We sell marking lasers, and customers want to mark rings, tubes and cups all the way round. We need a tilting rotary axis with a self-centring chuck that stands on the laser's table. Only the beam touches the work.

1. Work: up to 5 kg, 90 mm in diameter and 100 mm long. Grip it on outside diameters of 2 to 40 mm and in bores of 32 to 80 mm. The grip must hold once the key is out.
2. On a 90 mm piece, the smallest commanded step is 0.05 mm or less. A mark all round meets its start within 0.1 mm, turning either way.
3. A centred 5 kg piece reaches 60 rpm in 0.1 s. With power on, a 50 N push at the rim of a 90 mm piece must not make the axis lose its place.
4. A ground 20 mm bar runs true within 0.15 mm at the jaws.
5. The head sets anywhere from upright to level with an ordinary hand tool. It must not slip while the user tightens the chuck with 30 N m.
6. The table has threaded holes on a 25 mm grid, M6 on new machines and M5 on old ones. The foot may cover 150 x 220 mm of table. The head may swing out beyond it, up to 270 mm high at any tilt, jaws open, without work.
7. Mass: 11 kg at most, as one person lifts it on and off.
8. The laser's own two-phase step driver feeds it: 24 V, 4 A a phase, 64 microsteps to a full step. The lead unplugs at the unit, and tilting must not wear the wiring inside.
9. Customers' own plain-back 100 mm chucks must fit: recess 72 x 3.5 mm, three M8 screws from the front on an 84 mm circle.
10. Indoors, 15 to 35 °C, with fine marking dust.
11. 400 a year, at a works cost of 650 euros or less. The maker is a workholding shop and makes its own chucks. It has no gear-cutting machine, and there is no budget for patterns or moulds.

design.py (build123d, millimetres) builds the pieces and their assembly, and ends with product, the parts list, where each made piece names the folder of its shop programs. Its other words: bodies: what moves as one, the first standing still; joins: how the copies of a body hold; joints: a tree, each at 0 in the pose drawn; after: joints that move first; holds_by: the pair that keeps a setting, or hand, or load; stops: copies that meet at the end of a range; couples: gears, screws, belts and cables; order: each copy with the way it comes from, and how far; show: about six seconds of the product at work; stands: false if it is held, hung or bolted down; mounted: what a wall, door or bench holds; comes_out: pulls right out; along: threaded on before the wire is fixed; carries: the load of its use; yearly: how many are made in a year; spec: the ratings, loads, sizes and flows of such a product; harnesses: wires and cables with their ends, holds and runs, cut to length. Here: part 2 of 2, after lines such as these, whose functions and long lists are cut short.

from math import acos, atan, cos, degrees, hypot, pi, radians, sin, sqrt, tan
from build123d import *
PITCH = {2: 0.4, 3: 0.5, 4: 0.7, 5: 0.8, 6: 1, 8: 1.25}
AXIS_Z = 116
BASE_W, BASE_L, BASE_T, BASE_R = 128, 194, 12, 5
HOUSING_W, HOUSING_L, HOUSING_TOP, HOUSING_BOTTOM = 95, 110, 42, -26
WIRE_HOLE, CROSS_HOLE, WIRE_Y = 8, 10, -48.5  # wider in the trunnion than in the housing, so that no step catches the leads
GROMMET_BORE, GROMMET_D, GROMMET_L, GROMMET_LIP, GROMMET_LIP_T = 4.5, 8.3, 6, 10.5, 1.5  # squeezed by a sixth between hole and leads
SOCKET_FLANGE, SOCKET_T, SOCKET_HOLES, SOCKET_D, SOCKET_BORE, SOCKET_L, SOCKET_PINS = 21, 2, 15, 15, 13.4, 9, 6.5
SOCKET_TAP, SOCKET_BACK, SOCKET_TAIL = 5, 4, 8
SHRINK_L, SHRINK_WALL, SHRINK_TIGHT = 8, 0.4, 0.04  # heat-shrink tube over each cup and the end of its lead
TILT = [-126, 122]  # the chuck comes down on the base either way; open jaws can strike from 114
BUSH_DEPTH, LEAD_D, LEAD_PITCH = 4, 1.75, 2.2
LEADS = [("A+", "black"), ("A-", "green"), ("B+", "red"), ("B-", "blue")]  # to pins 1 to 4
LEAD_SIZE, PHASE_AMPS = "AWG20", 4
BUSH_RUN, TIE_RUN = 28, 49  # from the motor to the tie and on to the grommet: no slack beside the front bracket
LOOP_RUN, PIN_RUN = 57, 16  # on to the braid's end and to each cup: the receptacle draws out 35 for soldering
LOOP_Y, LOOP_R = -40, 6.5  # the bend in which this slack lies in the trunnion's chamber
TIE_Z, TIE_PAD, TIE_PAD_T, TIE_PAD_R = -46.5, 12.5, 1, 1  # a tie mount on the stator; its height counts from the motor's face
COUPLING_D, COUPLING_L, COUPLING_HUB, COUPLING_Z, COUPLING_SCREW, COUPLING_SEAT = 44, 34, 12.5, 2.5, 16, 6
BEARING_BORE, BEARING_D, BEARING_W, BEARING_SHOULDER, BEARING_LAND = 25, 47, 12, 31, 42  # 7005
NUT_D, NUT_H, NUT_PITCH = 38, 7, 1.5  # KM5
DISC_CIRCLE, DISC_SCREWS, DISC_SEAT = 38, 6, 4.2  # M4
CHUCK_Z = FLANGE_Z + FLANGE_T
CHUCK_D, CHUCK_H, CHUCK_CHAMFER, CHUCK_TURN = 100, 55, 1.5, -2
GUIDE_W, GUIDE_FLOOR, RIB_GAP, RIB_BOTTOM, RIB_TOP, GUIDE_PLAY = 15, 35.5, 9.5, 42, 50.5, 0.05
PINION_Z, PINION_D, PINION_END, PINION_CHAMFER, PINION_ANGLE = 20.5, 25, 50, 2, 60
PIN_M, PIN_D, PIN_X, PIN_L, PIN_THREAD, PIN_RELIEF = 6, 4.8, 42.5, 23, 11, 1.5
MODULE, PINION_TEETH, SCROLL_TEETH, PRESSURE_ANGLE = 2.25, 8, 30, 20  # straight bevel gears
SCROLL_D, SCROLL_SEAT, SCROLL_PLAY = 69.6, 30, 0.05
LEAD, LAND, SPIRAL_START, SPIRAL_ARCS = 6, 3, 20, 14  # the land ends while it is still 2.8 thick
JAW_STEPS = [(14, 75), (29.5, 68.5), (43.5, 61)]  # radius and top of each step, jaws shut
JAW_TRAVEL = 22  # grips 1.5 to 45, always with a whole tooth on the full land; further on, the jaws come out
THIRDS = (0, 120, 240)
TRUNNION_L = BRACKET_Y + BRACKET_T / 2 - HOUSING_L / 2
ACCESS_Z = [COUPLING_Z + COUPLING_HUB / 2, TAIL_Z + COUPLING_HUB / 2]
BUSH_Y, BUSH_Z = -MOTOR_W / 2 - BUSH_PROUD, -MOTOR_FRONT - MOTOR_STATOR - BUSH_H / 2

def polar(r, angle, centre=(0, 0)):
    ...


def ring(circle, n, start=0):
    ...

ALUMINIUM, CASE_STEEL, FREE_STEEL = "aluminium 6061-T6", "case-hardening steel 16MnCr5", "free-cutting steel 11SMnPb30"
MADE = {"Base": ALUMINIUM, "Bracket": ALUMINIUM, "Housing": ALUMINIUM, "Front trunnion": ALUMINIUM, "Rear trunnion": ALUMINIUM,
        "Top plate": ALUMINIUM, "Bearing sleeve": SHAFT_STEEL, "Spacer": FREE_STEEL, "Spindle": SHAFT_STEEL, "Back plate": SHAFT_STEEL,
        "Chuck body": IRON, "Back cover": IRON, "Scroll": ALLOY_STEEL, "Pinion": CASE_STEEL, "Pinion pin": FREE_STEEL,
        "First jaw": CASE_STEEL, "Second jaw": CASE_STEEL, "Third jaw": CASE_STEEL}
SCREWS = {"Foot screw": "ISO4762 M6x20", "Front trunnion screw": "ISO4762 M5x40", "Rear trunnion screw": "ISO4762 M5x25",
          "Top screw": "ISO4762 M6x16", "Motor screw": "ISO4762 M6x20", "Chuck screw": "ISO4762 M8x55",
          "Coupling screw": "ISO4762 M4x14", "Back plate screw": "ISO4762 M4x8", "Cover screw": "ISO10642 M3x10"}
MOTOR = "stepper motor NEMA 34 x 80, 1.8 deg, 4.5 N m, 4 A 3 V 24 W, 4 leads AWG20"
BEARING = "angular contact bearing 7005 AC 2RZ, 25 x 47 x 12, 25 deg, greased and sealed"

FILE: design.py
SOCKET = "4-pin flange receptacle, 15 mm shell, solder cups, 5 A 125 V"
JAWS = ["First jaw-1", "Second jaw-1", "Third jaw-1"]
KEY_TURN = JAW_TRAVEL / LEAD * SCROLL_TEETH / PINION_TEETH * 360
BACK_Z = AXIS_Z + HOUSING_BOTTOM + CHUCK_Z
UP, DOWN = [0, 0, 1], [0, 0, -1]
MOTOR_Z, CUP_Y = AXIS_Z + HOUSING_BOTTOM, SOCKET_TAIL - HOUSING_L / 2 - TRUNNION_L
SERVICE_LOOP = [[0, *polar(LOOP_R, angle, (LOOP_Y, AXIS_Z))] for angle in (-90, 0, 90)]


def copies(name, count):
    return [f"{name}-{n + 1}" for n in range(count)]


def outward(angle):
    return [*polar(1, angle + CHUCK_TURN), 0]


def put(names, way, travel):
    return {"put": names, "from": way, "travel": travel}


product = {
    "name": "Tilting rotary axis with three-jaw chuck",
    "yearly": 400,
    "pieces": {
        **{name: {"folder": name.lower().replace(" ", "_"), "material": material, "finish": "aluminium" if material == ALUMINIUM else "steel"}
           for name, material in MADE.items()},
        **{name: {"bought": size, "finish": "blackened steel"} for name, size in SCREWS.items()},
        "Clamp screw": {"bought": "ISO4762 M6x20", "finish": "zinc steel"},
        "Socket screw": {"bought": "ISO10642 M2x6", "finish": "nickel"},
        "Outer ring": {"bought": BEARING, "material": "steel", "finish": "steel", "grams": 50},
        "Inner ring": {"bought": BEARING, "material": "steel", "finish": "steel", "grams": 30},
        "Locknut": {"bought": "KM5 locknut M25x1.5", "material": "steel", "finish": "steel", "grams": 25,
                    "threads": [{"male": False, "d": BEARING_BORE, "pitch": NUT_PITCH, "from": [0, 0, 0], "to": [0, 0, -NUT_H]}]},
        "Coupling": {"bought": "double-disc coupling 44 x 34, clamp hubs 14 and 22, 9 N m", "material": "aluminium", "finish": "aluminium", "grams": 110,
                     "threads": [{"male": False, "d": 4, "pitch": PITCH[4], "from": [-1, COUPLING_SCREW, z], "to": [-14, COUPLING_SCREW, z]} for z in ACCESS_Z]},
        "Grommet": {"bought": "sleeve grommet, bore 4.5, for an 8 hole", "material": "rubber", "finish": "black rubber", "grams": 0.4},
        "Tie mount": {"bought": "cable tie mount 12.5 x 12.5, nylon for 105 C", "material": "PA6", "finish": "black plastic", "grams": 0.3},
        "Key hole plug": {"bought": "blind grommet for an 8 hole", "material": "rubber NBR", "finish": "black rubber", "grams": 0.4},
        "Oiler": {"bought": "press-in ball oiler 6 x 6", "material": "brass", "finish": "brass", "grams": 1},
        "Motor front": {"bought": MOTOR, "material": "aluminium", "finish": "aluminium", "grams": 200},
        "Motor stator": {"bought": MOTOR, "material": "steel", "finish": "black paint", "grams": 2000},
        "Motor rear": {"bought": MOTOR, "material": "aluminium", "finish": "aluminium", "grams": 150},
        "Motor bush": {"bought": MOTOR, "material": "rubber", "finish": "black rubber", "grams": 0.4},
        "Motor shaft": {"bought": MOTOR, "material": "steel", "finish": "steel", "grams": 125},
        "Socket shell": {"bought": SOCKET, "material": "brass", "finish": "nickel", "grams": 8},
        "Socket insert": {"bought": SOCKET, "material": "bakelite", "finish": "#3a2416 plastic", "grams": 2},
        "Socket pin": {"bought": SOCKET, "material": "brass", "finish": "nickel", "grams": 0.3},
        "Shrink tube": {"bought": "polyolefin heat-shrink tube 3.2/1.6 x 8, 125 C", "material": "LDPE", "finish": "black plastic", "grams": 0.03},
    },
    "bodies": {
        "frame": ["Base-1"],
        "head": ["Housing-1", "Front trunnion-1", "Rear trunnion-1", *copies("Front trunnion screw", 4), *copies("Rear trunnion screw", 4),
                 "Bearing sleeve-1", "Top plate-1", *copies("Top screw", 4), *copies("Outer ring", 2), "Grommet-1", *copies("Key hole plug", 2),
                 "Motor front-1", "Motor stator-1", "Motor rear-1", "Motor bush-1", *copies("Motor screw", 4), "Tie mount-1",
                 "Socket shell-1", "Socket insert-1", *copies("Socket pin", 4), *copies("Shrink tube", 4), *copies("Socket screw", 4)],
        "spindle": ["Spindle-1", *copies("Inner ring", 2), "Spacer-1", "Locknut-1", "Coupling-1", *copies("Coupling screw", 2), "Motor shaft-1",
                    "Back plate-1", *copies("Back plate screw", DISC_SCREWS),
                    "Chuck body-1", "Oiler-1", *copies("Pinion pin", 3), "Back cover-1", *copies("Cover screw", 3), *copies("Chuck screw", 3)],
        "scroll": ["Scroll-1"],
        **{f"pinion {n}": [f"Pinion-{n}"] for n in (1, 2, 3)},
        **{f"jaw {n}": [jaw] for n, jaw in enumerate(JAWS, 1)},
    },
    "joins": [["Coupling-1", "Spindle-1", "clamp"], ["Coupling-1", "Motor shaft-1", "clamp"], ["Grommet-1", "Housing-1", "press"],
              *[[plug, "Housing-1", "press"] for plug in copies("Key hole plug", 2)], ["Oiler-1", "Chuck body-1", "press"],
              ["Tie mount-1", "Motor stator-1", "glue"],  # two-part epoxy for 120 C, on roughened faces
              *[[f"Shrink tube-{n}", f"Socket pin-{n}", "press"] for n in (1, 2, 3, 4)],  # shrunk on with hot air
              ["Locknut-1", "Spindle-1", "glue"],  # screwed on, with medium thread locker
              *[[f"Outer ring-{n}", "Bearing sleeve-1", "press"] for n in (1, 2)], *[[f"Inner ring-{n}", "Spindle-1", "press"] for n in (1, 2)]],
    "joints": [
        {"name": "tilt", "type": "hinge", "on": "frame", "moves": "head", "at": [0, 0, AXIS_Z], "axis": [0, -1, 0], "range": TILT,
         "holds_by": ["Bracket-1", "Front trunnion-1"]},  # a slit clamp; the rear bracket clamps its trunnion alike
        {"name": "index", "type": "hinge", "on": "head", "moves": "spindle", "at": [0, 0, BACK_Z], "axis": UP},  # held by winding current
        {"name": "scroll", "type": "hinge", "on": "spindle", "moves": "scroll", "at": [0, 0, BACK_Z + SCROLL_SEAT], "axis": UP},
        *[{"name": name, "type": "hinge", "on": "spindle", "moves": f"pinion {n}", "axis": outward(angle + PINION_ANGLE),
           "at": [*polar(PIN_X, angle + PINION_ANGLE + CHUCK_TURN), BACK_Z + PINION_Z], **({"range": [0, KEY_TURN]} if name == "key" else {})}
          for n, (name, angle) in enumerate(zip(("pinion 1", "key", "pinion 3"), THIRDS), 1)],
        *[{"name": f"jaw {n}", "type": "slide", "on": "spindle", "moves": f"jaw {n}", "at": [0, 0, BACK_Z + RIB_BOTTOM], "axis": outward(angle),
           "range": [0, JAW_TRAVEL], "comes_out": True} for n, angle in enumerate(THIRDS, 1)],
    ],
    "couples": [
        {"follows": "scroll", "drive": "key", "ratio": -PINION_TEETH / SCROLL_TEETH, "between": ["Scroll-1", "Pinion-2"]},
        *[{"follows": f"pinion {n}", "drive": "scroll", "ratio": -SCROLL_TEETH / PINION_TEETH, "between": [f"Pinion-{n}", "Scroll-1"]} for n in (1, 3)],
        *[{"follows": f"jaw {n}", "drive": "scroll", "ratio": -LEAD / 360, "between": [jaw, "Scroll-1"]} for n, jaw in enumerate(JAWS, 1)],
    ],
    "stops": [{"joint": "key", "at": 0, "between": JAWS[:2]}, {"joint": "tilt", "at": TILT[1], "between": ["Chuck body-1", "Base-1"]}],
    "harnesses": [{
        "name": "Motor leads", "after": "Tie mount-1",
        "ends": {"motor": {"on": "Motor bush-1", "by": "lead", "at": [0, BUSH_Y, MOTOR_Z + BUSH_Z], "out": [0, -1, 0],
                           "row": [1, 0, 0], "pitch": LEAD_PITCH},
                 **{f"pin{n}": {"on": f"Socket pin-{n}", "by": "solder", "at": [x, CUP_Y, AXIS_Z + z], "out": [0, 1, 0], "amps": 5}
                    for n, (x, z) in enumerate(ring(SOCKET_PINS, 4, 45), 1)}},
        "holds": {"tie": {"tie": "Tie mount-1", "at": [0, WIRE_Y, MOTOR_Z + TIE_Z], "along": UP, "after": "Grommet-1"},
                  "grommet": {"by": "Grommet-1", "at": [0, WIRE_Y, MOTOR_Z + (GROMMET_L - GROMMET_LIP_T) / 2], "along": UP, "after": "Grommet-1"},
                  "breakout": {"at": [0, CUP_Y + PIN_RUN, AXIS_Z], "along": [0, -1, 0]}},
        "runs": [{"via": ["motor", BUSH_RUN, "tie", TIE_RUN, "grommet", LOOP_RUN, *SERVICE_LOOP, "breakout"], "cover": "braid"},
                 *[["breakout", PIN_RUN, f"pin{n}"] for n in (1, 2, 3, 4)]],
        "wires": [[net, f"motor.{n}", f"pin{n}.1", f"{LEAD_SIZE} {colour}", PHASE_AMPS] for n, (net, colour) in enumerate(LEADS, 1)],
    }],
    "order": [
        {"group": "chuck", "steps": [
            {"put": ["Chuck body-1"]}, put(["Oiler-1"], UP, 10),
            # the fitter winds the jaws in last, one after the other, by turning the scroll
            *[put([jaw], outward(angle), 55) for jaw, angle in zip(JAWS, THIRDS)],
            put(["Scroll-1"], DOWN, 45),
            *[put([f"Pinion-{n}"], outward(angle + PINION_ANGLE), 45) for n, angle in enumerate(THIRDS, 1)],
            put(copies("Pinion pin", 3), DOWN, 30), put(["Back cover-1"], DOWN, 35), put(copies("Cover screw", 3), DOWN, 20)]},
        {"group": "cartridge", "steps": [
            {"put": ["Spindle-1"]}, put(["Outer ring-2", "Inner ring-2"], DOWN, 60), put(["Spacer-1"], DOWN, 45), put(["Bearing sleeve-1"], DOWN, 65),
            put(["Outer ring-1", "Inner ring-1"], DOWN, 35), put(["Locknut-1"], DOWN, 25)]},
        {"group": "coupling", "steps": [{"put": ["Coupling-1"]}, put(copies("Coupling screw", 2), [1, 0, 0], 30)]},
        {"put": ["Housing-1"]},
        put(["Front trunnion-1"], [0, -1, 0], 35), put(copies("Front trunnion screw", 4), [0, 1, 0], 42),
        put(["Rear trunnion-1"], [0, 1, 0], 10), put(copies("Rear trunnion screw", 4), [0, 1, 0], 35),
        put(["@cartridge"], UP, 50), put(["Top plate-1"], UP, 35), put(copies("Top screw", 4), UP, 25),
        put(["Back plate-1"], UP, 15), put(copies("Back plate screw", DISC_SCREWS), UP, 15), put(["@coupling"], DOWN, 40),
        put(["Motor front-1", "Motor stator-1", "Motor rear-1", "Motor bush-1", "Motor shaft-1"], DOWN, 35), put(copies("Motor screw", 4), DOWN, 95),
        put(copies("Key hole plug", 2), [1, 0, 0], 10),  # once both hubs are clamped
        put(["Tie mount-1"], [0, -1, 0], 15),  # the leads are laid next, while the brackets are still off
        put(["Grommet-1"], DOWN, 10),  # it rides on the braid, and is pressed home once the leads are drawn through
        {"group": "receptacle", "steps": [  # soldered and sleeved in front of the trunnion
            {"put": ["Socket shell-1", "Socket insert-1", *copies("Socket pin", 4)]}, put(copies("Shrink tube", 4), [0, 1, 0], SHRINK_L)]},
        put(["@receptacle"], [0, -1, 0], 35), put(copies("Socket screw", 4), [0, -1, 0], 15),
        put(["Bracket-1"], [0, -1, 0], 35), put(["Bracket-2"], [0, 1, 0], 25),
        put(["Base-1"], DOWN, 10), put(copies("Foot screw", 4), DOWN, 30), put(copies("Clamp screw", 2), UP, 60),
        put(["@chuck"], UP, 10), put(copies("Chuck screw", 3), UP, 85),
    ],
    "show": [{"move": {"key": KEY_TURN * 0.6}, "seconds": 1.8}, {"move": {"tilt": 90}, "seconds": 1.4},
             {"move": {"index": 360}, "seconds": 2, "steady": True}, {"move": {"tilt": 0, "key": 0}, "seconds": 1.4}],
    "mounted": ["Base-1"],
    "stands": False,
    "carries": [{"on": JAWS, "newtons": 50}],
    "spec": {"mates": [["Back plate-1", "back plate 100"], ["Chuck body-1", "plain chuck 100"], ["Housing-1", "NEMA 34 mount"],
                       ["Spindle-1", "shaft seat 7005"], ["Bearing sleeve-1", "housing seat 7005"], ["Spindle-1", "KM 5 thread"]],
             "work": [{"drive": "key", "by": "hand", "out": "jaw 1", "travel": JAW_TRAVEL, "newtons": 4500},
                      # the motor's hardest duty: it ramps the chuck and 5 kg of work to 60 rpm in 0.1 s
                      {"drive": "index", "by": "motor", "out": "index", "travel": 360, "newtons": 600, "rated": 3000}],
             # on index, the motor's holding torque: the most that coupling and spindle must bear
             "loads": [{"joint": "index", "newton_metres": 4.5}, {"joint": "tilt", "newton_metres": 30}, {"joint": "key", "newton_metres": 30}],
             "volts": 24, "watts": 24,  # the outside driver's supply, and the heat of both windings
             "size": [BASE_W, BASE_L, BACK_Z + JAW_STEPS[0][1]], "grams": 10000},
}
